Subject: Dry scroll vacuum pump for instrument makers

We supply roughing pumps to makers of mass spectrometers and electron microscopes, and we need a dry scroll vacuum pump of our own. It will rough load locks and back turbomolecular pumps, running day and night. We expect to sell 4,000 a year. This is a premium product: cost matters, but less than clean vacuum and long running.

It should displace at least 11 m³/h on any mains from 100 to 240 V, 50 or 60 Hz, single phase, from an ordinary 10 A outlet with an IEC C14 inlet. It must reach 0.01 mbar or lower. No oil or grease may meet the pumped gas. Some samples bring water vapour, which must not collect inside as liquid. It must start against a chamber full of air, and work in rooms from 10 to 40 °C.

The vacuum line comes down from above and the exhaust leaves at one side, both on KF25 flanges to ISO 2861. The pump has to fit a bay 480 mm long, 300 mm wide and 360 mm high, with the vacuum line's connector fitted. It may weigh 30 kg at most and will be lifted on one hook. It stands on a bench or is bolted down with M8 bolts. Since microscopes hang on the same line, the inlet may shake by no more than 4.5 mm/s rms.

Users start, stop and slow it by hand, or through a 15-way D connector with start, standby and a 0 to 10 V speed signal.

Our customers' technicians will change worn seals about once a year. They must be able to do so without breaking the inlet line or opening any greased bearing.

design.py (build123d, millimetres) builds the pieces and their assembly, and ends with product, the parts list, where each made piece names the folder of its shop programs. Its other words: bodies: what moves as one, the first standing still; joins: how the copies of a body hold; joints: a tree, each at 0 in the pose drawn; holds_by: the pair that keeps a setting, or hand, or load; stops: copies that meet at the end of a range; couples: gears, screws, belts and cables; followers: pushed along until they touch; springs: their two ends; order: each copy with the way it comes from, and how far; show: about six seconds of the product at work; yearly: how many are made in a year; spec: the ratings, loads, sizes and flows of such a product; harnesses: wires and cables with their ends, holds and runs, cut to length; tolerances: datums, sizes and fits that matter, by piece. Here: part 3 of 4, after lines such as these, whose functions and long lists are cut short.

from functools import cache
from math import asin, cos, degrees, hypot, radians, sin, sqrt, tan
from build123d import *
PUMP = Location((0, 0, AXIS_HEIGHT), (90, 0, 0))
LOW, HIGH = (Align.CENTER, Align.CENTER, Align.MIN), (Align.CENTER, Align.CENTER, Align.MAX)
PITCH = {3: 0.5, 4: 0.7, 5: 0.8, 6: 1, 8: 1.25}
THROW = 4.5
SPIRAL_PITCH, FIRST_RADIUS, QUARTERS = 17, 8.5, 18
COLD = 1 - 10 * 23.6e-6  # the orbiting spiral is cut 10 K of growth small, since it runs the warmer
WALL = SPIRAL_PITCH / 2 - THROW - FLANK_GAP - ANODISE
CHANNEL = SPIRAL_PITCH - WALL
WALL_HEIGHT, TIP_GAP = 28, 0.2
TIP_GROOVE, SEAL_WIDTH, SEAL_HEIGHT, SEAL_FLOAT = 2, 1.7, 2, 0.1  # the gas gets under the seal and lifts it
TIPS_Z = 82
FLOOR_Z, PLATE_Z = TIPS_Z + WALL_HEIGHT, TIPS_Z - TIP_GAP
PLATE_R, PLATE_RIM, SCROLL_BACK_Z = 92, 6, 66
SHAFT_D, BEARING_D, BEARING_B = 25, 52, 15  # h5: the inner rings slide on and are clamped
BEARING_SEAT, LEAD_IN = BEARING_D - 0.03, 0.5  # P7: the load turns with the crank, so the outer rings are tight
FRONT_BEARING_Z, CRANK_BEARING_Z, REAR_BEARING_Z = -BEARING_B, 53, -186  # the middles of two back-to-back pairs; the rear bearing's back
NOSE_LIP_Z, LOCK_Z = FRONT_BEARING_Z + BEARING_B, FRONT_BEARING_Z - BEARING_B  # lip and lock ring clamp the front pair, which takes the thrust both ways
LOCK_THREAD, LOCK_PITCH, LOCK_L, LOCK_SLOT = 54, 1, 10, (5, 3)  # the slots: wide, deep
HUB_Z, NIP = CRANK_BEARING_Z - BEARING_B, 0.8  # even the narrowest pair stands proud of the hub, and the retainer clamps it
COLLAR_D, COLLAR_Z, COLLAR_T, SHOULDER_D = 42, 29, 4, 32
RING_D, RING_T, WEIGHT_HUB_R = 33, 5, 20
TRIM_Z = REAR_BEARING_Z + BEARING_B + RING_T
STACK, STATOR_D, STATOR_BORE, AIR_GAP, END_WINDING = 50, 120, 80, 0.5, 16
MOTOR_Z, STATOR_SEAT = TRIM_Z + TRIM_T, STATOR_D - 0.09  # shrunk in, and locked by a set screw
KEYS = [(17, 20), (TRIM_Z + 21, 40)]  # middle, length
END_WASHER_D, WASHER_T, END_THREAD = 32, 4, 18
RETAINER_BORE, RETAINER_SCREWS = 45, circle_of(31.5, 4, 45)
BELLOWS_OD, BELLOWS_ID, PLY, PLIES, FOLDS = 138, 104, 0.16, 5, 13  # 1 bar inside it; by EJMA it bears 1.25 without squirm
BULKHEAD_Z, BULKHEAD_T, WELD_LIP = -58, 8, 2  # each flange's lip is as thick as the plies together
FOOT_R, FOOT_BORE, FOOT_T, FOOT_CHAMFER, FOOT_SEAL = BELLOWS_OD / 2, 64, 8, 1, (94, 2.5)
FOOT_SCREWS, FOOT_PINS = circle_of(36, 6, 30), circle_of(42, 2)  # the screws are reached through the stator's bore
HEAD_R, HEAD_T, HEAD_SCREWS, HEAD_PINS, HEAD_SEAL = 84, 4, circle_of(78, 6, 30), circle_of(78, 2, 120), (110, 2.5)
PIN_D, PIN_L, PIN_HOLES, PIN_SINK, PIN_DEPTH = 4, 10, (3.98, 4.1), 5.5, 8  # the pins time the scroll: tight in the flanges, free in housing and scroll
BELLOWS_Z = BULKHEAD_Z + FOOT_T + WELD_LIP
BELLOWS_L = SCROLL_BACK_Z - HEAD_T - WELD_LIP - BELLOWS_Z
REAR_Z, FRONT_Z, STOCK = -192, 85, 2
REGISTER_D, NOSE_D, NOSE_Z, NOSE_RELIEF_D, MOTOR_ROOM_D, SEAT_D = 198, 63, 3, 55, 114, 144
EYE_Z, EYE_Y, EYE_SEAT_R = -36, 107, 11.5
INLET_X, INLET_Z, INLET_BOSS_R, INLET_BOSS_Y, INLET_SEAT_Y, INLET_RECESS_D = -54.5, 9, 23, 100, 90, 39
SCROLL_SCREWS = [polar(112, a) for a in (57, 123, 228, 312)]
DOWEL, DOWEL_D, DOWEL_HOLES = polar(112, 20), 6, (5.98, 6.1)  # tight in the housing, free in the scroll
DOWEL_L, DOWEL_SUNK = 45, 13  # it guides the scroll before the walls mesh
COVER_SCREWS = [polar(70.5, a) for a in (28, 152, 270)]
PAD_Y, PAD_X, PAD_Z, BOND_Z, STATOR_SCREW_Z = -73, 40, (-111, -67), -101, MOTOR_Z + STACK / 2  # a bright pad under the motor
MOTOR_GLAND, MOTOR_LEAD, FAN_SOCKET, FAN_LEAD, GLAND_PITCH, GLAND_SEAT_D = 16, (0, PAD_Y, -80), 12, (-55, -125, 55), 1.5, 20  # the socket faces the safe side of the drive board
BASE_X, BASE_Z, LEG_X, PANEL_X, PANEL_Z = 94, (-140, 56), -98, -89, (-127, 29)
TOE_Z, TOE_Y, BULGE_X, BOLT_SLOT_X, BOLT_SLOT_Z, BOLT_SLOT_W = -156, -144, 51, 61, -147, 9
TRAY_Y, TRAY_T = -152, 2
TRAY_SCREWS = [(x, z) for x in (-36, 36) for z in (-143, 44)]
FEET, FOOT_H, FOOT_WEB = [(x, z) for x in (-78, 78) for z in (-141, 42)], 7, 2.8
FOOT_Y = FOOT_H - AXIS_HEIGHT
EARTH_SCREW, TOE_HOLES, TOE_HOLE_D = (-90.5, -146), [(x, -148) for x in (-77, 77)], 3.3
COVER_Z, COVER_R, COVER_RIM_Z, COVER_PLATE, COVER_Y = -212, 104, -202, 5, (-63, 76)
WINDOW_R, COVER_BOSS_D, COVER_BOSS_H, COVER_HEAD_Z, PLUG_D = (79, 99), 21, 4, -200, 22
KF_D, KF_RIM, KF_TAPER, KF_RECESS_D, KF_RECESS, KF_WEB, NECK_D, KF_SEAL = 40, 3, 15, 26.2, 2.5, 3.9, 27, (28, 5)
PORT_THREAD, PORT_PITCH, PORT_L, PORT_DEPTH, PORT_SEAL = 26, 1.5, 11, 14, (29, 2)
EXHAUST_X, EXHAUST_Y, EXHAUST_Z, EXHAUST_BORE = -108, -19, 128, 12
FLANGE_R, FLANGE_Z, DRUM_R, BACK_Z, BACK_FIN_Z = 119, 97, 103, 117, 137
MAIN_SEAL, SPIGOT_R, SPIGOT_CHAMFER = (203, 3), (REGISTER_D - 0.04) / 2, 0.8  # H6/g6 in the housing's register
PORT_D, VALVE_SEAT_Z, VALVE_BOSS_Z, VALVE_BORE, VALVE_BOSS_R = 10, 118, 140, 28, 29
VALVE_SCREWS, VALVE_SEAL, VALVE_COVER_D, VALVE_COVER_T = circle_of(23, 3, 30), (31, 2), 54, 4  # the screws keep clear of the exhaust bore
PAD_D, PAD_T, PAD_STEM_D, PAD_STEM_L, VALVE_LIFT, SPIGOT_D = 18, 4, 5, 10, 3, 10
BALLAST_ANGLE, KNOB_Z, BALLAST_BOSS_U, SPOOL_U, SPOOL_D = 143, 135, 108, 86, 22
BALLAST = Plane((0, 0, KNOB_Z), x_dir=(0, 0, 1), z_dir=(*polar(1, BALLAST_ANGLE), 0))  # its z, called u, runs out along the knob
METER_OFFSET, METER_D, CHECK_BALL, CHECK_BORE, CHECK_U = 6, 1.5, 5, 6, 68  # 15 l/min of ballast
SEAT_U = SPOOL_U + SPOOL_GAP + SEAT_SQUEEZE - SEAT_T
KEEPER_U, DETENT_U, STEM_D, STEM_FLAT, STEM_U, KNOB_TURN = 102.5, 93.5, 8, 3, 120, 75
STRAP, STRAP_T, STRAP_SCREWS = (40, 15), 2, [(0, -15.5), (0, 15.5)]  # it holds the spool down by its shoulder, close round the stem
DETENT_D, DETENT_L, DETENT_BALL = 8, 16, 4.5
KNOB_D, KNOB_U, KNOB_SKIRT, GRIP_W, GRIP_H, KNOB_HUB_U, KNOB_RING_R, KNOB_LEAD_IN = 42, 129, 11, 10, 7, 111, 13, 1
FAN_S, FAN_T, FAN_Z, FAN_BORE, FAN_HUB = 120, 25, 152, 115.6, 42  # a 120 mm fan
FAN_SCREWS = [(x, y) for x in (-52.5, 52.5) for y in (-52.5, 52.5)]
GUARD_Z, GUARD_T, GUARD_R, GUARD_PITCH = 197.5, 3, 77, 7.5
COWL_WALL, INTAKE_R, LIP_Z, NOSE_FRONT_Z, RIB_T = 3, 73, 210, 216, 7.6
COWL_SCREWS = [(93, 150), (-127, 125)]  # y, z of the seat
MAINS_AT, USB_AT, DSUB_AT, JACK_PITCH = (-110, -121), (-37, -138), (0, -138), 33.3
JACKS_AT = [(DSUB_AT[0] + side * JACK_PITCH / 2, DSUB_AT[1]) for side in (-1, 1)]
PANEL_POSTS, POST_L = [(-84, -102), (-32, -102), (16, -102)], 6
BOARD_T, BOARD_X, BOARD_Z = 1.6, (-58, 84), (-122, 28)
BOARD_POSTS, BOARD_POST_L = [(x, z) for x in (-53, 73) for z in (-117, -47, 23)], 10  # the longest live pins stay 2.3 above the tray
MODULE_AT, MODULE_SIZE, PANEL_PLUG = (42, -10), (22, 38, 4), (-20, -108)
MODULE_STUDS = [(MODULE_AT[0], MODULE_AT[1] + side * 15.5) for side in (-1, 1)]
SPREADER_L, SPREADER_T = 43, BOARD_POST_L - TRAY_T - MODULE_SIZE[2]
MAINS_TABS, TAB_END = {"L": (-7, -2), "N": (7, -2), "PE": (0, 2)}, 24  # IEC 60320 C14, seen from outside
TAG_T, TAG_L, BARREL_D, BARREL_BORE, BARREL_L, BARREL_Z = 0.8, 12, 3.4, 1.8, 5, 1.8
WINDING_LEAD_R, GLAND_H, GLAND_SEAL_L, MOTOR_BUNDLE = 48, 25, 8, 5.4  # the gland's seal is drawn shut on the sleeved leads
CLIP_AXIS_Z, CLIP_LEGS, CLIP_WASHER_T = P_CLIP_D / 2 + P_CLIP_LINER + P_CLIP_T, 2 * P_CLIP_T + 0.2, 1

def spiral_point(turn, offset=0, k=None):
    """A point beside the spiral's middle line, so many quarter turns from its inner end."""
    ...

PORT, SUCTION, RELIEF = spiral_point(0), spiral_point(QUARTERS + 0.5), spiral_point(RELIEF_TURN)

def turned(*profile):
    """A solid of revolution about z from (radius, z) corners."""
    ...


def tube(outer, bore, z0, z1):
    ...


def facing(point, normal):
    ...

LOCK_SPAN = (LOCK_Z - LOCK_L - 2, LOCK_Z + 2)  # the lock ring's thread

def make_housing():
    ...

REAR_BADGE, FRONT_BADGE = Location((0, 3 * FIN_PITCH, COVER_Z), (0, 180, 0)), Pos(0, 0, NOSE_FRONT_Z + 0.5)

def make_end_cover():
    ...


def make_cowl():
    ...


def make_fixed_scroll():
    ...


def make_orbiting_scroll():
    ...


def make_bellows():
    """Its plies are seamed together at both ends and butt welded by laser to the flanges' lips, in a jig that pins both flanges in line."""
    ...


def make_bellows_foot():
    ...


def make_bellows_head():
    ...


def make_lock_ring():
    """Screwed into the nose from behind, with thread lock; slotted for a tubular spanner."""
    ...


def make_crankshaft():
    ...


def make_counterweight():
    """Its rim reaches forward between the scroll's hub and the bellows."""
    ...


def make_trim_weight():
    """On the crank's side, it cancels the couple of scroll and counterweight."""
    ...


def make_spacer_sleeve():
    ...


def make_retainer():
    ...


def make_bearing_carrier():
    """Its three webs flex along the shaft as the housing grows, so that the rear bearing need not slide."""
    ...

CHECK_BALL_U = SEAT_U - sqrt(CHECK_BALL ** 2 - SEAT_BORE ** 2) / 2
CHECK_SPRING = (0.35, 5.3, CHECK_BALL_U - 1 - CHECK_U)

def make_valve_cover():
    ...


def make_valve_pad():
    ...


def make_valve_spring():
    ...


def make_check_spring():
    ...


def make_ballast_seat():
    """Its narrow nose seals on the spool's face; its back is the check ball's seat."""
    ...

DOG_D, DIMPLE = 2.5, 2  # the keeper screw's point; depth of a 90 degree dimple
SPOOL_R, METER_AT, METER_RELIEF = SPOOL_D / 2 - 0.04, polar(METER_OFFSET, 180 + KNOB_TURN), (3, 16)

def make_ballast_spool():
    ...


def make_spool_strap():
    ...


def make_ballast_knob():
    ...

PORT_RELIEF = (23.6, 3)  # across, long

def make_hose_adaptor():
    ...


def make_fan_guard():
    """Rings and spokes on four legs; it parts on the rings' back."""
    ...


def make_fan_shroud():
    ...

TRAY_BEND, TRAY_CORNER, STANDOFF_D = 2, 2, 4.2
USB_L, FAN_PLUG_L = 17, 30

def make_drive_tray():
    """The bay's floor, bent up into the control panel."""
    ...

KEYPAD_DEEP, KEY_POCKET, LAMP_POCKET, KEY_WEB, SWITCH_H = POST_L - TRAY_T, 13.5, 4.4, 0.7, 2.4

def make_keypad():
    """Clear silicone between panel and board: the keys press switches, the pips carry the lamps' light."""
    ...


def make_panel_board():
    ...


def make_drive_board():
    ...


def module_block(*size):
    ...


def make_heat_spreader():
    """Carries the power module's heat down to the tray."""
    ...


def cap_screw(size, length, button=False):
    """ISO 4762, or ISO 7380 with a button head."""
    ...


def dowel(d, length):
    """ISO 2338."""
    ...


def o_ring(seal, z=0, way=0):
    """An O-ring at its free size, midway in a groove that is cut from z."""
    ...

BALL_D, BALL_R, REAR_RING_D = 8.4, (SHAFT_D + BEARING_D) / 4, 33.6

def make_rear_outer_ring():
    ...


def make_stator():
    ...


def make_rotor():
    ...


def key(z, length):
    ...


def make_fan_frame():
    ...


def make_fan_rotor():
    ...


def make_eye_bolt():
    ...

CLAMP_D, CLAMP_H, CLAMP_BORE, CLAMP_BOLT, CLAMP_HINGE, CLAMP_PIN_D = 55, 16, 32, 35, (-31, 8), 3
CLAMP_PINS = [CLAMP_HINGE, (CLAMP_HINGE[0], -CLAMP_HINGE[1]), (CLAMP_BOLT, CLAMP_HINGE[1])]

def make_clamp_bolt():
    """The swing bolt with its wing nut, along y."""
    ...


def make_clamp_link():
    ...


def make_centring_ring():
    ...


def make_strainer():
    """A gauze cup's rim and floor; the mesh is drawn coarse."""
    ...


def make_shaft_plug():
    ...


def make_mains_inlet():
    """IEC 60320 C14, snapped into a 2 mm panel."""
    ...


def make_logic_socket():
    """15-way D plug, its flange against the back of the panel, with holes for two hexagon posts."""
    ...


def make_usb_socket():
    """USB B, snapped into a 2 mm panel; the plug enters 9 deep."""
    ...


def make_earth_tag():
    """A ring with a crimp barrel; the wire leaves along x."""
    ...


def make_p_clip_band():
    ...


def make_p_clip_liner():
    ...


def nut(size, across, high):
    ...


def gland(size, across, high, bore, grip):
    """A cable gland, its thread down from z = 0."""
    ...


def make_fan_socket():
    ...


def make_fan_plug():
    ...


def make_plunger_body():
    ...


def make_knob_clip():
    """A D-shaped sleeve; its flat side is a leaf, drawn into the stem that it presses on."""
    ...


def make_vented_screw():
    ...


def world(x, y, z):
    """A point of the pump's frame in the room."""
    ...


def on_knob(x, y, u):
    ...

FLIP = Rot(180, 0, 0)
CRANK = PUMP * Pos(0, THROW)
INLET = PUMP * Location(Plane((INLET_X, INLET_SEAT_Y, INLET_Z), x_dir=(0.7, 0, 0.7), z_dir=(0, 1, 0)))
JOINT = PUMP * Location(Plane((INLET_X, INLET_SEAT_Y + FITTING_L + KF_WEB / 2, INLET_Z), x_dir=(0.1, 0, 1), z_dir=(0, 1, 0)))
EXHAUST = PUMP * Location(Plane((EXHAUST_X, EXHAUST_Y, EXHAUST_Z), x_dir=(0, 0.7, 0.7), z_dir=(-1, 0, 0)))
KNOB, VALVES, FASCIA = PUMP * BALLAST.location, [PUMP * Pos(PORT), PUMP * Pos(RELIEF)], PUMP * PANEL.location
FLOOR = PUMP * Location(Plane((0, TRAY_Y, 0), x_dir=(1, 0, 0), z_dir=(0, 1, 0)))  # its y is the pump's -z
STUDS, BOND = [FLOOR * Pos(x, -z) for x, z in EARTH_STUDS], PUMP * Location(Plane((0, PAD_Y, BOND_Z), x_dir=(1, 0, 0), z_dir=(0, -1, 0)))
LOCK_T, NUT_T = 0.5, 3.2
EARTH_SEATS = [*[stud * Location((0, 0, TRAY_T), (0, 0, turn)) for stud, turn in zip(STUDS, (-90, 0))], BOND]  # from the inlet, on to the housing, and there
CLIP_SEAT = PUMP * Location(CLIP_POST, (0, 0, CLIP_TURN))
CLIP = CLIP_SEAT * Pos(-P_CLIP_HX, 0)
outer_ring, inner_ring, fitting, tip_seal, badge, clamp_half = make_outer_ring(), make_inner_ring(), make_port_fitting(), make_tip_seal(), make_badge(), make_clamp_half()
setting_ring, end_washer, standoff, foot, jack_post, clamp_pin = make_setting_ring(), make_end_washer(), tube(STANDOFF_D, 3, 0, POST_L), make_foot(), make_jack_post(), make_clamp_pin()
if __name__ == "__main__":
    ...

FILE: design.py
    port_seal, end_screw, board_screw, foot_screw = o_ring(PORT_SEAL, 0, 1), cap_screw(8, 20, True), cap_screw(3, 6, True), cap_screw(4, 8, True)
    tray_screw, m4_screw, cowl_screw, bulkhead_screw, m6_screw, fan_screw = cap_screw(4, 10, True), cap_screw(4, 12), cap_screw(5, 14), cap_screw(4, 16), cap_screw(6, 20), cap_screw(4, 60)
    retainer_screw, bellows_screw, earth_tag, earth_nut, module_nut = cap_screw(4, 12, True), make_vented_screw(), make_earth_tag(), nut(4, 7, NUT_T), nut(3, 5.5, 4)
    lock_washer, module_stud, board_standoff, timing_pin = tube(8, 4.3, 0, LOCK_T), Cylinder(1.5, 18, align=LOW), tube(STANDOFF_D, 3, 0, BOARD_POST_L), dowel(PIN_D, PIN_L)

    valve_pad, valve_spring, valve_cover, valve_seal, earth_stud = make_valve_pad(), make_valve_spring(), make_valve_cover(), o_ring(VALVE_SEAL, VALVE_BOSS_Z, 1), Cylinder(2, 10, align=LOW)
    bearings = [PUMP * Pos(0, 0, FRONT_BEARING_Z), PUMP * Pos(0, 0, FRONT_BEARING_Z) * FLIP, CRANK * Pos(0, 0, CRANK_BEARING_Z) * FLIP, CRANK * Pos(0, 0, CRANK_BEARING_Z)]
    assembly = Compound(children=[
        PUMP * make_housing(),  # Housing-1
        PUMP * make_end_cover(),  # End cover-1
        *[PUMP * Pos(x, y, COVER_HEAD_Z) * FLIP * m6_screw for x, y in COVER_SCREWS],  # Cover screw
        PUMP * Pos(0, 0, COVER_Z - 2) * FLIP * make_shaft_plug(),  # Shaft plug-1
        PUMP * REAR_BADGE * badge,  # Badge-1
        PUMP * FRONT_BADGE * badge,  # Badge-2
        PUMP * Pos(0, 0, MOTOR_Z) * make_stator(),  # Stator-1
        PUMP * facing((0, -STATOR_D / 2 - 10, STATOR_SCREW_Z), (0, -1, 0)) * turned((0, -10), (2.4, -10), (3, -9.4), (3, 0), (0, 0)),  # Stator screw-1
        PUMP * Pos(0, 0, MOTOR_Z) * make_rotor(),  # Rotor-1
        PUMP * make_crankshaft(),  # Crankshaft-1
        PUMP * key(*KEYS[0]),  # Weight key-1
        PUMP * key(*KEYS[1]),  # Rotor key-1
        PUMP * make_counterweight(),  # Counterweight-1
        PUMP * Pos(0, 0, TRIM_Z) * make_trim_weight(),  # Trim weight-1
        *[PUMP * Pos(0, 0, z) * setting_ring for z in (NOSE_LIP_Z, TRIM_Z - RING_T)],  # Setting ring
        PUMP * Pos(0, 0, MOTOR_Z + STACK) * make_spacer_sleeve(),  # Spacer sleeve-1
        *[place * outer_ring for place in bearings],  # Outer ring
        *[place * inner_ring for place in bearings],  # Inner ring
        PUMP * Pos(0, 0, LOCK_Z - LOCK_L) * make_lock_ring(),  # Lock ring-1
        PUMP * Pos(0, 0, REAR_BEARING_Z) * make_rear_outer_ring(),  # Rear outer ring-1
        PUMP * Pos(0, 0, REAR_BEARING_Z) * tube(REAR_RING_D, SHAFT_D, 0, BEARING_B),  # Rear inner ring-1
        CRANK * Pos(0, 0, HUB_Z + 2 * BEARING_B) * end_washer,  # End washer-1
        PUMP * Pos(0, 0, REAR_BEARING_Z) * FLIP * end_washer,  # End washer-2
        CRANK * Pos(0, 0, HUB_Z + 2 * BEARING_B + WASHER_T) * end_screw,  # End screw-1
        PUMP * Pos(0, 0, REAR_BEARING_Z - WASHER_T) * FLIP * end_screw,  # End screw-2
        PUMP * Pos(0, 0, REAR_Z) * make_bearing_carrier(),  # Bearing carrier-1
        CRANK * make_orbiting_scroll(),  # Orbiting scroll-1
        CRANK * Pos(0, 0, HUB_Z - WASHER_T) * make_retainer(),  # Retainer-1
        *[CRANK * Pos(x, y, HUB_Z - WASHER_T) * FLIP * retainer_screw for x, y in RETAINER_SCREWS],  # Retainer screw
        CRANK * Pos(0, 0, FLOOR_Z - SEAL_HEIGHT) * tip_seal,  # Tip seal-1
        PUMP * Location((0, 0, PLATE_Z), (0, 0, 180)) * tip_seal,  # Tip seal-2
        PUMP * Pos(0, 0, BULKHEAD_Z) * make_bellows_foot(),  # Bellows foot-1
        PUMP * Pos(0, 0, BELLOWS_Z) * make_bellows(),  # Bellows-1
        CRANK * Pos(0, 0, SCROLL_BACK_Z) * make_bellows_head(),  # Bellows head-1
        *[PUMP * Pos(x, y, BULKHEAD_Z - PIN_L / 2) * timing_pin for x, y in FOOT_PINS],  # Timing pin
        *[CRANK * Pos(x, y, SCROLL_BACK_Z - HEAD_T) * timing_pin for x, y in HEAD_PINS],  # Timing pin
        PUMP * o_ring(FOOT_SEAL, BULKHEAD_Z, -1),  # Foot seal-1
        CRANK * o_ring(HEAD_SEAL, SCROLL_BACK_Z, 1),  # Head seal-1
        *[PUMP * Pos(x, y, BULKHEAD_Z - BULKHEAD_T) * FLIP * bulkhead_screw for x, y in FOOT_SCREWS],  # Bulkhead screw
        *[CRANK * Pos(x, y, SCROLL_BACK_Z - HEAD_T) * FLIP * bellows_screw for x, y in HEAD_SCREWS],  # Bellows screw
        PUMP * make_fixed_scroll(),  # Fixed scroll-1
        PUMP * o_ring(MAIN_SEAL, FRONT_Z, 1),  # Main seal-1
        PUMP * Pos(*DOWEL, FRONT_Z - DOWEL_SUNK) * dowel(DOWEL_D, DOWEL_L),  # Dowel-1
        *[PUMP * Pos(x, y, FLANGE_Z - 1) * m6_screw for x, y in SCROLL_SCREWS],  # Scroll screw
        *[valve * Pos(0, 0, VALVE_SEAT_Z) * valve_pad for valve in VALVES],  # Valve pad
        *[valve * Pos(0, 0, VALVE_SEAT_Z + PAD_T) * valve_spring for valve in VALVES],  # Valve spring
        *[valve * Pos(0, 0, VALVE_BOSS_Z) * valve_cover for valve in VALVES],  # Valve cover
        *[valve * valve_seal for valve in VALVES],  # Valve seal
        *[valve * Pos(x, y, VALVE_BOSS_Z + VALVE_COVER_T) * m4_screw for valve in VALVES for x, y in VALVE_SCREWS],  # Valve screw
        KNOB * Pos(-METER_OFFSET, 0, CHECK_U) * make_check_spring(),  # Check spring-1
        KNOB * Pos(-METER_OFFSET, 0, CHECK_BALL_U) * Sphere(CHECK_BALL / 2),  # Check ball-1
        KNOB * Pos(-METER_OFFSET, 0, SEAT_U) * make_ballast_seat(),  # Ballast seat-1
        KNOB * make_ballast_spool(),  # Ballast spool-1
        KNOB * Location((SPOOL_D / 2 - 1.8, 0, KEEPER_U), (0, 90, 0)) * turned((0, 0), (DOG_D / 2, 0), (DOG_D / 2, 2), (2, 2), (2, 8), (0, 8)),  # Keeper screw-1
        KNOB * Location((SPOOL_D / 2 + 0.15, 0, DETENT_U), (0, -90, 0)) * make_plunger_body(),  # Detent-1
        KNOB * Pos(SPOOL_R - DIMPLE + DETENT_BALL / sqrt(2), 0, DETENT_U) * Sphere(DETENT_BALL / 2),  # Detent ball-1
        KNOB * Pos(0, 0, BALLAST_BOSS_U) * make_spool_strap(),  # Spool strap-1
        *[KNOB * Pos(x, y, BALLAST_BOSS_U + STRAP_T) * foot_screw for x, y in STRAP_SCREWS],  # Strap screw
        KNOB * Pos(0, 0, KNOB_HUB_U + KNOB_LEAD_IN) * make_knob_clip(),  # Knob clip-1
        KNOB * Location((0, 0, KNOB_U), (0, 0, KNOB_TURN)) * make_ballast_knob(),  # Ballast knob-1
        PUMP * Pos(0, 0, FAN_Z) * make_fan_frame(),  # Fan frame-1
        PUMP * Pos(0, 0, FAN_Z) * make_fan_rotor(),  # Fan rotor-1
        PUMP * Pos(0, 0, FAN_Z + FAN_T) * make_fan_shroud(),  # Fan shroud-1
        PUMP * Pos(0, 0, GUARD_Z) * make_fan_guard(),  # Fan guard-1
        *[PUMP * Pos(x, y, GUARD_Z + GUARD_T + 1) * fan_screw for x, y in FAN_SCREWS],  # Fan screw
        PUMP * make_cowl(),  # Cowl-1
        *[PUMP * Pos(0, y, z + COWL_WALL) * cowl_screw for y, z in COWL_SCREWS],  # Cowl screw
        *[place * fitting for place in (INLET, EXHAUST)],  # Port fitting
        *[place * port_seal for place in (INLET, EXHAUST)],  # Port seal
        INLET * Pos(0, 0, -PORT_DEPTH - 2.5) * make_strainer(),  # Strainer-1
        JOINT * make_centring_ring(),  # Centring ring-1
        JOINT * o_ring(KF_SEAL),  # Centring seal-1
        JOINT * Pos(0, 0, KF_WEB / 2) * make_hose_adaptor(),  # Hose adaptor-1
        *[place * clamp_half for place in (JOINT, JOINT * FLIP)],  # Clamp half
        JOINT * Pos(CLAMP_HINGE[0], 0) * make_clamp_link(),  # Clamp link-1
        JOINT * Pos(CLAMP_BOLT, 0) * make_clamp_bolt(),  # Clamp bolt-1
        *[JOINT * Pos(x, y) * clamp_pin for x, y in CLAMP_PINS],  # Clamp pin
        Location(world(0, EYE_Y, EYE_Z), (0, 0, -55)) * make_eye_bolt(),  # Lifting eye-1
        PUMP * make_drive_tray(),  # Drive tray-1
        *[FLOOR * Pos(x, -z) * FLIP * tray_screw for x, z in TRAY_SCREWS],  # Tray screw
        *[Pos(world(x, FOOT_Y, z)) * foot for x, z in FEET],  # Foot
        *[Pos(world(x, FOOT_Y - FOOT_WEB, z)) * FLIP * foot_screw for x, z in FEET],  # Foot screw
        *[FLOOR * Pos(x, -z) * board_standoff for x, z in BOARD_POSTS],  # Board standoff
        *[FASCIA * Pos(z, y) * FLIP * standoff for z, y in PANEL_POSTS],  # Standoff
        FLOOR * Pos(0, 0, BOARD_POST_L) * make_drive_board(),  # Drive board-1
        FLOOR * Pos(MODULE_AT[0], -MODULE_AT[1], TRAY_T) * make_heat_spreader(),  # Heat spreader-1
        FLOOR * Pos(MODULE_AT[0], -MODULE_AT[1], TRAY_T + SPREADER_T) * module_block(*MODULE_SIZE),  # Power module-1
        *[FLOOR * Pos(x, -z) * module_stud for x, z in MODULE_STUDS],  # Module stud
        *[FLOOR * Pos(x, -z, BOARD_POST_L + BOARD_T) * module_nut for x, z in MODULE_STUDS],  # Module nut
        PUMP * facing(MOTOR_LEAD, (0, -1, 0)) * gland(MOTOR_GLAND, 19, GLAND_H, 10, MOTOR_BUNDLE),  # Motor gland-1
        PUMP * Pos(FAN_LEAD) * make_fan_socket(),  # Fan socket-1
        PUMP * Pos(FAN_LEAD) * make_fan_plug(),  # Fan plug-1
        CLIP * make_p_clip_band(),  # Clip band-1
        CLIP * make_p_clip_liner(),  # Clip liner-1
        CLIP_SEAT * Pos(0, 0, CLIP_LEGS) * tube(10, 5.3, 0, CLIP_WASHER_T),  # Clip washer-1
        CLIP_SEAT * Pos(0, 0, CLIP_LEGS + CLIP_WASHER_T) * cowl_screw,  # Clip screw-1
        FASCIA * Pos(0, 0, -TRAY_T) * make_keypad(),  # Keypad-1
        FASCIA * Pos(0, 0, -POST_L - BOARD_T) * make_panel_board(),  # Panel board-1
        *[FLOOR * Pos(x, -z, BOARD_POST_L + BOARD_T) * board_screw for x, z in BOARD_POSTS],  # Board screw
        *[FASCIA * Pos(z, y, -POST_L - BOARD_T) * FLIP * board_screw for z, y in PANEL_POSTS],  # Board screw
        FASCIA * Pos(*MAINS_AT) * make_mains_inlet(),  # Mains inlet-1
        FASCIA * Pos(*USB_AT) * make_usb_socket(),  # USB socket-1
        FASCIA * Pos(*DSUB_AT, -TRAY_T) * make_logic_socket(),  # Logic socket-1
        *[FASCIA * Pos(z, y) * jack_post for z, y in JACKS_AT],  # Jack post
        *[place * earth_stud for place in STUDS],  # Earth stud
        *[place * earth_tag for place in EARTH_SEATS],  # Earth tag
        *[place * Pos(0, 0, TAG_T) * lock_washer for place in EARTH_SEATS],  # Lock washer
        *[place * Pos(0, 0, TAG_T + LOCK_T) * earth_nut for place in EARTH_SEATS[:2]],  # Earth nut
        BOND * Pos(0, 0, TAG_T + LOCK_T) * foot_screw,  # Bonding screw-1
        Location(world(EARTH_SCREW[0], TOE_Y - 1, EARTH_SCREW[1])) * foot_screw,  # Earth screw-1
    ])


def made(folder, material, finish, **more):
    return {"folder": folder, "material": material, "finish": finish, **more}


def bought(name, material=None, finish=None, grams=None, **more):
    return {key: value for key, value in {"bought": name, "material": material, "finish": finish, "grams": grams, **more}.items() if value is not None}


def copies(name, count, first=1):
    return [f"{name}-{k}" for k in range(first, count + 1)]


def thread(male, d, pitch, start, end):
    return {"male": male, "d": d, "pitch": pitch, "from": list(start), "to": list(end)}


def fkm_ring(seal):
    return bought(f"O-ring {seal[0]} x {seal[1]}, FKM", "rubber FKM", "black rubber")


def held(at, z, **limits):
    return {"at": [*(round(v, 3) for v in list(at)[:2]), z], **limits}


def put(names, way, travel=60, **more):
    return {"put": names if isinstance(names, list) else [names], "from": list(way), "travel": travel, **more}


AHEAD, BEHIND, ABOVE, BELOW, LEFT, RIGHT = (0, -1, 0), (0, 1, 0), (0, 0, 1), (0, 0, -1), (-1, 0, 0), (1, 0, 0)
KNOB_WAY = (round(BALLAST.z_dir.X, 5), 0, round(BALLAST.z_dir.Y, 5))
CLAMP_WAY = tuple(round(v, 5) for v in Plane(JOINT).y_dir)
CLAMP_BACK = tuple(-v for v in CLAMP_WAY)
CLAMP_FRONT = tuple(round(v, 5) for v in Plane(JOINT).x_dir)
BEARING = "angular contact bearing 7205 2RS, 25 x 52 x 15, 40 deg, sealed, greased for life, in pairs matched for light preload"
REAR_BEARING, FAN_CONNECTOR = "BEARING 6205 2RS C3, sealed, greased for life", "M8 panel socket with leads, three poles, mounting thread M12 x 1.5, with its locking plug, 24 V"
P_CLIP = "P-clip 4 mm, band 12 wide, rubber-lined steel, M5"
MOTOR, FAN = "frameless three-phase induction motor 120 x 50, bore 80, six poles, 160 V 400 W, 1800 rpm at 90 Hz, with thermistor", "axial fan 120 x 120 x 25, 24 V, 135 m3/h"
CLAMP, CENTRING, PLUNGER = "swing clamp for KF25 flanges, with link and wing nut", "stainless carrier ring with its FKM seal, for KF25 flanges", "sprung ball detent screw M8 x 16, 15 to 30 N, with locking patch"
PATCH = " with locking patch"
SEAT_P7, SPIGOT_G6, LEVEL = [-0.021, 0.009], [-0.004, 0.025], 0.02  # under and over the drawn sizes; the scrolls' floors and tips
FLANK, GAUGE_TURN = {"size": [-0.025, 0.025], "position": 0.04}, QUARTERS - 1.5  # one pass finishes a spiral's flanks, and its outer turn is gauged
PAD_VALVES = [(1, "exhaust valve", "pad", PORT), (2, "relief valve", "relief pad", RELIEF)]  # copy, joint, body, place
IN_VACUUM = ["Hose adaptor-1", "Centring ring-1", "Centring seal-1", "Port fitting-1", "Port seal-1", "Strainer-1", "Housing-1", "Bellows-1", "Bellows foot-1", "Foot seal-1", "Bellows head-1", "Head seal-1", *copies("Bellows screw", 6), *copies("Timing pin", 4, 3),
             "Orbiting scroll-1", "Fixed scroll-1", *copies("Tip seal", 2), "Main seal-1", *copies("Valve pad", 2), "Check spring-1", "Check ball-1", "Ballast seat-1"]


def earth_steps(k):
    return [put(f"{name}-{k}", ABOVE, 15) for name in ("Earth tag", "Lock washer", "Earth nut")]


def listed(vector):
    return [round(v, 3) for v in vector]


def header(pcb, ref, **more):
    return {"board": f"{pcb} board-1", "ref": ref, **more}


def wire_end(on, by, at, out, **more):
    return {"on": on, "by": by, "at": world(*at), "out": list(out), **more}


def flag_end(pole, out, **more):
    """An insulated flag receptacle on a tab of the inlet."""
    along, up = MAINS_TABS[pole]
    return wire_end("Mains inlet-1", "flag 6.3", (PANEL_X + TAB_END - 4, MAINS_AT[1] + up + 3 * out[2], MAINS_AT[0] + along), out, row=list(RIGHT), **more)


def tag_end(k, on, **more):
    mouth = Plane(EARTH_SEATS[k - 1] * Pos(TAG_L, 0, BARREL_Z))
    return {"on": on, "drawn": f"Earth tag-{k}", "by": "ring M4", "at": listed(mouth.origin), "out": listed(mouth.x_dir), **more}


EARTH_WIRE, MAINS_AMPS, MOTOR_AMPS, FAN_AMPS = "AWG16 600 V green-yellow", 4.5, 2.6, 0.16
FAN_POLES = [("+24V", "1", "2", "red"), ("0V", "3", "1", "black")]  # net, pin of the M8 pair, pin on the board, colour
HARNESSES = [  # those from housing to tray are long enough to connect with the tray 60 off
    {"name": "Motor", "after": "Motor gland-1",  # the crimped contacts pass the gland, and then get their housings
     "ends": {"winding": wire_end("Stator-1", "lead", (0, -WINDING_LEAD_R, MOTOR_Z + STACK + END_WINDING), (0, -0.8, -0.6), row=list(RIGHT)),
              "phases": header("Drive", "J2", fitted_in_place=True), "thermistor": header("Drive", "J6", fitted_in_place=True)},
     "holds": {"gland": {"by": "Motor gland-1", "at": world(0, PAD_Y - GLAND_H + GLAND_SEAL_L / 2, MOTOR_LEAD[2]), "along": list(BELOW)},
               "fork": {"at": world(0, -115, -62), "along": list(AHEAD)}},
     "runs": [{"via": ["winding", 49, "gland", 30, "fork"], "cover": "sleeve"},
              {"via": ["fork", 120, world(16, -116, -48), world(42, -117, -44), world(66, -112, -38), world(72, -100, -22), "phases"], "cover": "sleeve"},
              ["fork", 130, world(-1, -118, -40), world(3, -122, -14), world(20, -123, 6), world(27, -119, 23), world(15, -115, 26), "thermistor"]],
     "wires": [[net, f"winding.{net}", f"phases.{pin}", f"AWG18 PTFE 600 V {colour}", MOTOR_AMPS] for net, pin, colour in (("U", 1, "brown"), ("V", 5, "black"), ("W", 3, "grey"))],
     "cables": [{"kind": "2x0.14 twisted PTFE cable, 600 V", "d": 2.6, "from": "winding", "to": "thermistor", "cores": [["HEAT", "T1", "1", "white", 0.001], ["GND", "T2", "2", "violet", 0.001]]}]},
    {"name": "Earth", "after": "Earth nut-1", "ends": {"inlet": flag_end("PE", BELOW, after="Mains inlet-1"), "tray": tag_end(1, "Earth stud-1")},
     "runs": [["tray", 85, world(-70, -146, -91), world(-69, -132, -82), world(-65, -125, -91), world(-65, -135, -102), "inlet"]], "wires": [["PE", "inlet.1", "tray.1", EARTH_WIRE]]},
    {"name": "Bond", "after": "Bonding screw-1", "ends": {"housing": tag_end(3, "Bonding screw-1"), "tray": tag_end(2, "Earth stud-2")},
     "runs": [["housing", 150, world(38, -79, -102), world(56, -97, -115), world(38, -117, -126), world(15, -134, -138), "tray"]], "wires": [["PE", "housing.1", "tray.1", EARTH_WIRE]]},
    {"name": "Mains", "after": "Board screw-1", "ends": {"live": flag_end("L", ABOVE), "neutral": flag_end("N", ABOVE), "drive": header("Drive", "J1")},
     "runs": [["drive", 55, world(-58, -100, -110), "live"], ["drive", 50, world(-59, -101, -98), "neutral"]],
     "wires": [["L", "live.1", "drive.1", "AWG18 600 V brown", MAINS_AMPS], ["N", "neutral.1", "drive.3", "AWG18 600 V blue", MAINS_AMPS]]},
    {"name": "Panel", "after": "Board screw-1", "ends": {"drive": header("Drive", "J5", keyed="wired pin to pin: either end suits either socket"), "panel": header("Panel", "J1")},
     "runs": [{"via": ["drive", 60, world(-48, -110, -6), "panel"], "cover": "grey sleeve"}],
     "wires": [[net, f"drive.{pin}", f"panel.{pin}", f"AWG26 {colour}", amps]
               for pin, (net, colour, amps) in enumerate((("+24V", "red", 0.1), ("0V>GND", "black", 0.1), ("ORDER", "white", 0.01), ("REPORT", "yellow", 0.01)), 1)]},
    {"name": "USB", "after": "USB socket-1",  # its plug passes the socket's cut-out; the host's 5 V is not used
     "ends": {"socket": wire_end("USB socket-1", "lead", (PANEL_X + USB_L - 1, *USB_AT[::-1]), RIGHT), "panel": header("Panel", "J3")},
     "runs": [{"via": ["socket", 52, world(-58, -130, -54), "panel"], "dressed": True}],
     "cables": [{"kind": "USB cable", "d": 3, "from": "socket", "to": "panel",
                 "cores": [["D-", "2", "2", "white", 0.01], ["D+", "3", "3", "green", 0.01], ["GND", "4", "4", "black", 0.01], ["GND", "screen", "5", "grey", 0]]}]},
    {"name": "Fan feed", "after": "Fan socket-1",  # its plug passes the socket's tapped hole
     "ends": {"socket": wire_end("Fan socket-1", "lead", (*FAN_LEAD[:2], FAN_LEAD[2] - 8), BEHIND), "drive": header("Drive", "J4")},
     "runs": [{"via": ["socket", 105, world(-59, -114, 27), world(-45, -102, 12), world(-27, -106, 8), "drive"], "cover": "sleeve"}],
     "wires": [[net, f"socket.{pin}", f"drive.{way}", f"0.25 mm2 {colour}", FAN_AMPS] for net, pin, way, colour in FAN_POLES]},
    {"name": "Fan", "after": "Fan plug-1",  # clipped to the fixed scroll, clear of the cowl and of the key for the scroll's screws
     "ends": {"fan": wire_end("Fan frame-1", "lead", (0, -FAN_S / 2, FAN_Z + 2), BELOW), "plug": wire_end("Fan socket-1", "M8 3", (*FAN_LEAD[:2], FAN_LEAD[2] + FAN_PLUG_L), AHEAD, drawn="Fan plug-1")},
     "holds": {"clip": {"by": "Clip liner-1", "at": listed((CLIP * Pos(0, 0, CLIP_AXIS_Z)).position), "along": listed(Plane(CLIP).y_dir), "after": "Clip screw-1"}},
     "runs": [["fan", 50, "clip", 80, world(-47, -114, 122), "plug"]],
     "cables": [{"kind": "2x0.25 silicone cable", "d": 4.1, "from": "fan", "to": "plug", "cores": [[net, colour, pin, colour, FAN_AMPS] for net, pin, _, colour in FAN_POLES]}]},
]

product = {
    "name": "Dry scroll vacuum pump",
    "yearly": 4000,
    "pieces": {
        "Housing": made("housing", "aluminium A356", "#cfcdca aluminium", threads=[thread(False, PORT_THREAD, PORT_PITCH, (INLET_X, INLET_SEAT_Y, INLET_Z), (INLET_X, INLET_SEAT_Y - PORT_DEPTH, INLET_Z)),
                                                                                   thread(False, LOCK_THREAD, LOCK_PITCH, *[(0, 0, z) for z in LOCK_SPAN])]),
        "End cover": made("end_cover", "aluminium A356", "#cfcdca aluminium"),
        "Fixed scroll": made("fixed_scroll", "aluminium A356", "anodised aluminium", threads=[thread(False, PORT_THREAD, PORT_PITCH, (EXHAUST_X, EXHAUST_Y, EXHAUST_Z), (EXHAUST_X + PORT_DEPTH, EXHAUST_Y, EXHAUST_Z))]),
        "Orbiting scroll": made("orbiting_scroll", "aluminium 6061-T6", "anodised aluminium"),
        "Tip seal": made("tip_seal", "PTFE", "#d9c9a0 plastic"),  # PTFE with 15 % of polyimide filler
        "Bellows": made("bellows", "stainless steel 316L", "stainless"),
        "Bellows foot": made("bellows_foot", "stainless steel 304L", "stainless"),
        "Bellows head": made("bellows_head", "stainless steel 304L", "stainless"),
        "Crankshaft": made("crankshaft", "alloy steel 42CrMo4", "steel"),
        "Counterweight": made("counterweight", "sintered steel", "blackened steel"),
        "Trim weight": made("trim_weight", "mild steel S235", "blackened steel"),
        "Setting ring": made("setting_ring", "steel C45", "steel"),
        "Spacer sleeve": made("spacer_sleeve", "steel C45", "steel"),
        "End washer": made("end_washer", "steel C45", "blackened steel"),
        "Retainer": made("retainer", "steel C45", "blackened steel"),
        "Lock ring": made("lock_ring", "steel C45", "blackened steel", threads=[thread(True, LOCK_THREAD, LOCK_PITCH, (0, 0, 0), (0, 0, LOCK_L))]),
        "Bearing carrier": made("bearing_carrier", "aluminium 6061-T6", "aluminium"),
        "Valve cover": made("valve_cover", "aluminium 6061-T6", "aluminium"),
        "Valve pad": made("valve_pad", "rubber FKM", "black rubber"),
        "Valve spring": made("valve_spring", "stainless steel 304", "stainless"),
        "Check spring": made("check_spring", "stainless steel 304", "stainless"),
        "Ballast seat": made("ballast_seat", "rubber FKM", "black rubber"),
        "Ballast spool": made("ballast_spool", "stainless steel 303", "stainless"),
        "Spool strap": made("spool_strap", "brass C260", "brass"),
        "Ballast knob": made("ballast_knob", "PA6-GF30", "#1b1d26 plastic"),
        "Cowl": made("cowl", "PC-ABS V0", "#86979a plastic"),
        "Fan guard": made("fan_guard", "PA6-GF30", "black plastic"),
        "Fan shroud": made("fan_shroud", "PC", "black plastic"),
        "Badge": made("badge", "PC", "#d8dadb plastic"),
        "Port fitting": made("port_fitting", "brass C360", "nickel", threads=[thread(True, PORT_THREAD, PORT_PITCH, (0, 0, -PORT_L), (0, 0, -PORT_RELIEF[1]))]),
        "Hose adaptor": made("hose_adaptor", "aluminium 6061-T6", "aluminium"),
        "Drive tray": made("drive_tray", "aluminium 5052-H32", "#e6e8e8 paint"),
        "Heat spreader": made("heat_spreader", "aluminium 5052-H32", "aluminium"),
        "Keypad": made("keypad", "silicone", "#b4babb plastic"),
        "Drive board": made("drive_board", "FR4", "green"),
        "Panel board": made("panel_board", "FR4", "green"),
        "Stator": bought(MOTOR, "laminated silicon steel, copper", "copper", 3200),
        "Rotor": bought(MOTOR, "laminated silicon steel", "steel", 1650),
        "Outer ring": bought(BEARING, "bearing steel 100Cr6", "ground steel", 58),
        "Inner ring": bought(BEARING, "bearing steel 100Cr6 ring and rolling elements, cage", "ground steel", 72),

        "Rear outer ring": bought(REAR_BEARING, "bearing steel 100Cr6 ring and rolling elements, cage, seals", "ground steel", 86),
        "Rear inner ring": bought(REAR_BEARING, "bearing steel 100Cr6", "ground steel", 44),
        "Weight key": bought("shaft key 8 x 7 x 20, round ends, DIN 6885", "steel C45", "steel", 8),
        "Rotor key": bought("shaft key 8 x 7 x 40, round ends, DIN 6885", "steel C45", "steel", 17),
        "Fan frame": bought(FAN, "pbt, glass-filled", "black plastic", 101),
        "Fan rotor": bought(FAN, "pbt, glass-filled, on a steel ring magnet", "black plastic", 70),
        "Foot seal": fkm_ring(FOOT_SEAL), "Head seal": fkm_ring(HEAD_SEAL), "Main seal": fkm_ring(MAIN_SEAL), "Valve seal": fkm_ring(VALVE_SEAL), "Port seal": fkm_ring(PORT_SEAL),
        "Cover screw": bought("ISO4762 M6x20" + PATCH, finish="blackened steel"), "Scroll screw": bought("ISO4762 M6x20" + PATCH, finish="blackened steel"),
        "Cowl screw": bought("ISO4762 M5x14" + PATCH, finish="blackened steel"), "Fan screw": bought("ISO4762 M4x60" + PATCH, finish="blackened steel"),
        "Bulkhead screw": bought("ISO4762 M4x16" + PATCH), "Bellows screw": bought("ISO4762 M5x12 A4, vented", finish="stainless"), "Valve screw": bought("ISO4762 M4x12" + PATCH),
        "End screw": bought("ISO7380 M8x20" + PATCH), "Retainer screw": bought("ISO7380 M4x12" + PATCH), "Tray screw": bought("ISO7380 M4x10" + PATCH), "Foot screw": bought("ISO7380 M4x8" + PATCH),
        "Board screw": bought("ISO7380 M3x6" + PATCH), "Stator screw": bought("ISO4026 M6x10" + PATCH), "Earth screw": bought("ISO7380 M4x8", finish="zinc steel"), "Bonding screw": bought("ISO7380 M4x8", finish="zinc steel"),
        "Module stud": bought("STUD M3x18"), "Module nut": bought("ISO10511 M3"), "Motor gland": bought("GLAND M16"), "Strap screw": bought("ISO7380 M4x8" + PATCH),
        "Fan socket": bought(FAN_CONNECTOR, "pa66", "black plastic", 4, threads=[thread(True, FAN_SOCKET, GLAND_PITCH, (0, 0, -8), (0, 0, 0))]), "Fan plug": bought(FAN_CONNECTOR, "pa66", "black plastic", 3),
        "Keeper screw": bought("dog point set screw M4 x 8" + PATCH, "hardened steel", "blackened steel", 0.6, threads=[thread(True, 4, 0.7, (0, 0, 2), (0, 0, 8))]),
        "Knob clip": bought("knob spring clip for an 8 mm D shaft, pulls off at 30 N", "spring steel", "blackened steel", 0.5),
        "Dowel": bought("ISO2338 6x45"), "Timing pin": bought("ISO2338 4x10", finish="stainless"),
        "Standoff": bought("STANDOFF M3x6"), "Board standoff": bought("STANDOFF M3x10"), "Earth stud": bought("STUD M4x10"), "Earth nut": bought("ISO4032 M4"),
        "Lock washer": bought("toothed lock washer M4, DIN 6798", "spring steel", "zinc steel", 0.14),
        "Earth tag": bought("earth ring tag M4 with crimp barrel, 0.5 to 1.5 mm2, DIN 46234", "tinned copper", "tin", 0.6),
        "Clip band": bought(P_CLIP, "zinc steel", "zinc steel", 3.9), "Clip liner": bought(P_CLIP, "rubber", "black rubber", 0.5),
        "Clip washer": bought("ISO7089 M5"), "Clip screw": bought("ISO4762 M5x14" + PATCH, finish="blackened steel"),
        "Check ball": bought("BALL 5", finish="stainless"),
        "Detent": bought(PLUNGER, "mild steel", "blackened steel", 4.8, threads=[thread(True, DETENT_D, PITCH[DETENT_D], (0, 0, -DETENT_L), (0, 0, 0))]),
        "Detent ball": bought(PLUNGER, "hardened steel", "hardened steel", 0.37),
        "Strainer": bought("inlet strainer 24.5 mm, stainless gauze, sprung rim", "stainless steel 304", "stainless", 2, flexible=True),
        "Centring ring": bought(CENTRING, "stainless steel 304", "stainless", 7.6),
        "Centring seal": bought(CENTRING, "rubber FKM", "black rubber", 3.7),
        "Clamp half": bought(CLAMP, "aluminium", "aluminium", 26),
        "Clamp link": bought(CLAMP, "zinc steel", "zinc steel", 3),
        "Clamp bolt": bought(CLAMP, "zinc steel", "zinc steel", 14),
        "Clamp pin": bought(CLAMP, "zinc steel", "zinc steel", 0.9),
        "Lifting eye": bought("eye bolt DIN580 M8, 140 kg, steel C15E, zinc-plated", "forged steel C15E", "nickel", 47, threads=[thread(True, 8, 1.25, (0, 0, -13), (0, 0, 0))]),
        "Shaft plug": bought("snap-in blanking cap for a 22 mm hole", "pa66", "black plastic", 1.4),
        "Foot": bought("rubber foot 20 x 7, screw hole M4, 9 kg", "rubber", "black rubber", 2.1),
        "Mains inlet": bought("IEC appliance inlet C14, 10 A, snap-in, 2 mm panel", "pa6", "black plastic", 11),
        "USB socket": bought("USB B panel socket with lead, snap-in, 2 mm panel", "pa66", "black plastic", 5),
        "Logic socket": bought("D-sub plug 15-way, upright, for a board", "tinned steel, pbt", "nickel", 9, threads=[thread(False, 3, 0.5, (z, 0, 0), (z, 0, -KEYPAD_DEEP)) for z in (-JACK_PITCH / 2, JACK_PITCH / 2)]),
        "Jack post": bought("D-sub jack post M3", "brass", "nickel", 1, threads=[thread(True, 3, 0.5, (0, 0, -5), (0, 0, 0))]),
        "Power module": bought("three-phase power module 600 V 10 A with the switch and diode of a boost stage, with thermal pad", "epoxy, copper", "black plastic", 10),
    },
    "tolerances": {  # they keep the scrolls' flanks and tips apart
        "Housing": {"features": [held((REGISTER_D / 2, 0), TIPS_Z, size="H6"), held((BEARING_SEAT / 2, 0), FRONT_BEARING_Z, size=SEAT_P7, position=0.02)]},
        "Crankshaft": {"datums": [[SHOULDER_D / 2, 0, COLLAR_Z], [SHAFT_D / 2, 0, FRONT_BEARING_Z]],
                       "features": [held((SHAFT_D / 2, 0), FRONT_BEARING_Z, size="h5"), held((SHAFT_D / 2, THROW), CRANK_BEARING_Z, size="h5", position=0.02)]},
        "Fixed scroll": {"features": [held((SPIGOT_R, 0), FRONT_Z - 1, size=SPIGOT_G6), held(spiral_point(GAUGE_TURN, CHANNEL / 2), FLANGE_Z, **FLANK),
                                      held(spiral_point(GAUGE_TURN), FLOOR_Z, place=LEVEL), held(spiral_point(GAUGE_TURN, CHANNEL), TIPS_Z, place=LEVEL)]},
        "Orbiting scroll": {"datums": [[BELLOWS_OD / 2, 0, SCROLL_BACK_Z], [BEARING_SEAT / 2, 0, CRANK_BEARING_Z], [*HEAD_PINS[0], SCROLL_BACK_Z + PIN_DEPTH / 2]],
                            "features": [held((BEARING_SEAT / 2, 0), CRANK_BEARING_Z, size=SEAT_P7), held(COLD * spiral_point(GAUGE_TURN, WALL / 2), FLANGE_Z, **FLANK),
                                         held(spiral_point(GAUGE_TURN, WALL), PLATE_Z, place=LEVEL), held(spiral_point(GAUGE_TURN, WALL / 3), PLATE_Z + WALL_HEIGHT, place=LEVEL)]},
    },
    "bodies": {
        "frame": [],
        "shaft": ["Crankshaft-1", "Rotor-1", "Weight key-1", "Rotor key-1", "Counterweight-1", "Trim weight-1", "Spacer sleeve-1", *copies("Setting ring", 2), *copies("Inner ring", 4), "Rear inner ring-1", *copies("End washer", 2), *copies("End screw", 2)],
        "scroll": ["Orbiting scroll-1", "Tip seal-1", "Outer ring-3", "Outer ring-4", "Retainer-1", *copies("Retainer screw", 4), "Bellows head-1", "Head seal-1", *copies("Bellows screw", 6), *copies("Timing pin", 4, 3)],
        "fan": ["Fan rotor-1"], "pad": ["Valve pad-1"], "relief pad": ["Valve pad-2"], "knob": ["Ballast knob-1", "Knob clip-1", "Ballast spool-1"], "detent": ["Detent ball-1"], "check": ["Check ball-1"],
    },
    "joins": [
        ["Dowel-1", "Housing-1", "press"], *[[pin, flange, "press"] for pin, flange in zip(copies("Timing pin", 4), ["Bellows foot-1"] * 2 + ["Bellows head-1"] * 2)],
        ["Knob clip-1", "Ballast knob-1", "press"], ["Knob clip-1", "Ballast spool-1", "clamp"], ["Strainer-1", "Housing-1", "press"],
        ["Tip seal-1", "Orbiting scroll-1", "press"], ["Tip seal-2", "Fixed scroll-1", "press"],  # at the pinch points
        *[[name, "Housing-1", "press"] for name in ("Stator-1", "Bearing carrier-1", *copies("Outer ring", 2))],  # these and the next line's go into warmed seats
        ["Rear outer ring-1", "Bearing carrier-1", "press"], *[[name, "Orbiting scroll-1", "press"] for name in copies("Outer ring", 4, 3)],
        ["Bellows-1", "Bellows foot-1", "weld"],  # its other end is welded to the head, which moves with the scroll
        ["Badge-1", "End cover-1", "glue"], ["Badge-2", "Cowl-1", "glue"], ["Shaft plug-1", "End cover-1", "snap"], ["Mains inlet-1", "Drive tray-1", "snap"], ["USB socket-1", "Drive tray-1", "snap"],
        *[[half, flange, "clamp"] for half in copies("Clamp half", 2) for flange in ("Hose adaptor-1", "Port fitting-1")],
        ["Clamp pin-1", "Clamp half-1", "press"], ["Clamp pin-2", "Clamp half-2", "press"], ["Clamp pin-3", "Clamp half-1", "press"],
        *[[name, "Drive tray-1", "press"] for name in [*copies("Standoff", 3), *copies("Board standoff", 6), *copies("Module stud", 2), *copies("Earth stud", 2)]],  # self-clinching, drawn without their heads
        ["Power module-1", "Drive board-1", "solder"], ["Logic socket-1", "Panel board-1", "solder"],
    ],
    "joints": [
        {"name": "crank", "type": "hinge", "on": "frame", "moves": "shaft", "at": world(0, 0, 0), "axis": list(AHEAD)},
        {"name": "orbit", "type": "hinge", "on": "shaft", "moves": "scroll", "at": world(0, THROW, CRANK_BEARING_Z), "axis": list(AHEAD)},
        {"name": "fan", "type": "hinge", "on": "frame", "moves": "fan", "at": world(0, 0, FAN_Z), "axis": list(AHEAD)},
        *[{"name": name, "type": "slide", "on": "frame", "moves": pad, "at": world(at.X, at.Y, VALVE_SEAT_Z), "axis": list(AHEAD), "range": [0, VALVE_LIFT], "holds_by": "load"} for _, name, pad, at in PAD_VALVES],
        {"name": "ballast", "type": "hinge", "on": "frame", "moves": "knob", "at": on_knob(0, 0, KNOB_U), "axis": [-v for v in KNOB_WAY], "range": [0, KNOB_TURN], "holds_by": ["Detent ball-1", "Ballast spool-1"]},
        {"name": "detent", "type": "slide", "on": "frame", "moves": "detent", "at": on_knob(SPOOL_D / 2, 0, DETENT_U), "axis": list(AHEAD), "range": [0, 1.25]},
        {"name": "check valve", "type": "slide", "on": "frame", "moves": "check", "at": on_knob(-METER_OFFSET, 0, CHECK_BALL_U), "axis": [-v for v in KNOB_WAY], "range": [0, 1.5], "holds_by": "load"},  # only its spring ends the ball's lift
    ],
    "stops": [*[{"joint": name, "at": at, "between": [f"Valve pad-{k}", stop]} for k, name, *_ in PAD_VALVES for at, stop in ((0, "Fixed scroll-1"), (VALVE_LIFT, f"Valve cover-{k}"))],
              {"joint": "check valve", "at": 0, "between": ["Check ball-1", "Ballast seat-1"]}, *[{"joint": "ballast", "at": at, "between": ["Ballast spool-1", "Keeper screw-1"]} for at in (0, KNOB_TURN)]],
    "couples": [{"follows": "orbit", "drive": "crank", "ratio": -1, "between": ["Bellows head-1", "Bellows-1"]}],  # no gears: the bellows cannot twist, so the scroll orbits without turning
    "followers": [{"joint": "detent", "between": ["Detent ball-1", "Ballast spool-1"], "toward": -1}],
    "springs": [
        {"copy": "Bellows-1", "from": ["frame", world(0, 0, BELLOWS_Z)], "to": ["scroll", world(0, 0, BELLOWS_Z + BELLOWS_L)]},
        *[{"copy": f"Valve spring-{k}", "from": [pad, world(at.X, at.Y, VALVE_SEAT_Z + PAD_T)], "to": ["frame", world(at.X, at.Y, VALVE_BOSS_Z)]} for k, _, pad, at in PAD_VALVES],
        {"copy": "Check spring-1", "from": ["frame", on_knob(-METER_OFFSET, 0, CHECK_U)], "to": ["check", on_knob(-METER_OFFSET, 0, CHECK_U + CHECK_SPRING[2])]},
    ],
    "harnesses": HARNESSES,
    "order": [
        put("Housing-1", ABOVE),
        put("Stator-1", BEHIND, 120), *[put([f"Outer ring-{k}", f"Inner ring-{k}"], BEHIND, 230) for k in (1, 2)], put("Lock ring-1", BEHIND, 200), put("Motor gland-1", BELOW, 100), put("Dowel-1", AHEAD), put("Foot seal-1", AHEAD, 160),
        {"group": "bellows", "steps": [put("Bellows foot-1", AHEAD), put("Bellows-1", AHEAD), put("Bellows head-1", AHEAD), put(copies("Timing pin", 2), BEHIND), put(copies("Timing pin", 4, 3), AHEAD)]},
        {"group": "head", "steps": [
            put("Crankshaft-1", AHEAD), put("Retainer-1", AHEAD), put(["Outer ring-3", "Inner ring-3"], AHEAD), put(["Outer ring-4", "Inner ring-4"], AHEAD), put("End washer-1", AHEAD), put("End screw-1", AHEAD),
            put("Orbiting scroll-1", AHEAD), put(copies("Retainer screw", 4), BEHIND, 30), put("Weight key-1", ABOVE), put("Counterweight-1", BEHIND, 240), put("Setting ring-1", BEHIND, 220),
            put("Head seal-1", BEHIND, 280), put("@bellows", BEHIND, 280), put(copies("Bellows screw", 6), BEHIND, 150)]},
        put("@head", AHEAD, 300), put(copies("Bulkhead screw", 6), BEHIND, 170),
        put("Spacer sleeve-1", BEHIND, 200), {"put": ["Rotor key-1"], "path": [[0, 0, 8], [0, 100, 0]]}, put("Rotor-1", BEHIND, 110), put("Trim weight-1", BEHIND), put("Setting ring-2", BEHIND),
        {"group": "rear bearing", "steps": [put("Bearing carrier-1", AHEAD), put(["Rear outer ring-1", "Rear inner ring-1"], AHEAD)]}, put("@rear bearing", BEHIND), put("End washer-2", BEHIND), put("End screw-2", BEHIND),
        put("End cover-1", BEHIND), put(copies("Cover screw", 3), BEHIND), put(["Shaft plug-1", "Badge-1"], BEHIND),
        put(["Stator screw-1", "Earth tag-3"], BELOW, 100), put("Lock washer-3", BELOW, 100), put("Bonding screw-1", BELOW, 100), put("Fan socket-1", AHEAD),
        {"group": "drive", "steps": [
            put("Drive tray-1", ABOVE), put([*copies("Board standoff", 6), *copies("Module stud", 2), *copies("Earth stud", 2)], BELOW), put(copies("Standoff", 3), LEFT), put("Keypad-1", RIGHT, 20),
            {"group": "panel", "steps": [put("Panel board-1", LEFT), put("Logic socket-1", LEFT)]},
            {"put": ["@panel"], "path": [[12, 0, 0], [0, 0, 70]]}, put(copies("Board screw", 9, 7), RIGHT), *earth_steps(1),
            put([*copies("Jack post", 2), "Mains inlet-1", "USB socket-1"], LEFT), put("Heat spreader-1", ABOVE),
            {"group": "inverter", "steps": [put("Drive board-1", ABOVE), put("Power module-1", BELOW)]}, put("@inverter", ABOVE, 70), put([*copies("Board screw", 6), *copies("Module nut", 2)], ABOVE),
            *earth_steps(2)]},  # the bond from the housing, with the tray held before the bay
        put("@drive", BELOW, 80), put([*copies("Tray screw", 4), *copies("Foot", 4)], BELOW), put(copies("Foot screw", 4), BELOW),
        put(["Strainer-1", "Lifting eye-1"], ABOVE), put("Earth screw-1", ABOVE, 15), put("Port seal-1", ABOVE), put("Port fitting-1", ABOVE),
        {"group": "stator scroll", "steps": [
            put("Fixed scroll-1", AHEAD), *[put(copies(name, 2), AHEAD) for name in ("Valve pad", "Valve spring", "Valve seal", "Valve cover")], put(copies("Valve screw", 6), AHEAD),
            put("Check spring-1", KNOB_WAY), put("Check ball-1", KNOB_WAY), put("Ballast seat-1", KNOB_WAY), put("Ballast spool-1", KNOB_WAY), put("Spool strap-1", KNOB_WAY), put(copies("Strap screw", 2), KNOB_WAY),
            put("Keeper screw-1", AHEAD), put(["Detent-1", "Detent ball-1"], AHEAD), put("Tip seal-2", BEHIND), put("Main seal-1", BEHIND)]},
        put("Tip seal-1", AHEAD), put("@stator scroll", AHEAD), put(copies("Scroll screw", 4), AHEAD, 80),
        put(["Fan frame-1", "Fan rotor-1"], AHEAD), put("Fan shroud-1", AHEAD), put("Fan guard-1", AHEAD), put(copies("Fan screw", 4), AHEAD, 80), put("Fan plug-1", AHEAD),
        put(["Clip band-1", "Clip liner-1"], AHEAD), put("Clip washer-1", AHEAD), put("Clip screw-1", AHEAD),
        {"group": "knob", "steps": [put("Ballast knob-1", KNOB_WAY), put("Knob clip-1", [-v for v in KNOB_WAY])]},
        put("Cowl-1", AHEAD, 170), put([*copies("Cowl screw", 2), "Badge-2"], AHEAD, 100), put("@knob", KNOB_WAY), put("Port seal-2", LEFT), put("Port fitting-2", LEFT),
        put(["Centring ring-1", "Centring seal-1"], ABOVE), put("Hose adaptor-1", ABOVE), put("Clamp half-1", CLAMP_WAY, 24), put("Clamp half-2", CLAMP_BACK), put("Clamp link-1", [-v for v in CLAMP_FRONT], 15), put("Clamp bolt-1", CLAMP_FRONT),
        put(copies("Clamp pin", 3), ABOVE, 25),
    ],
    "show": [{"move": {"ballast": KNOB_TURN}, "seconds": 1}, {"light": True, "seconds": 0.3}, {"move": {"crank": 1080, "fan": 2160, "exhaust valve": VALVE_LIFT, "relief valve": VALVE_LIFT}, "seconds": 4, "steady": True},
             {"move": {"ballast": 0, "exhaust valve": 0, "relief valve": 0}, "seconds": 1}],
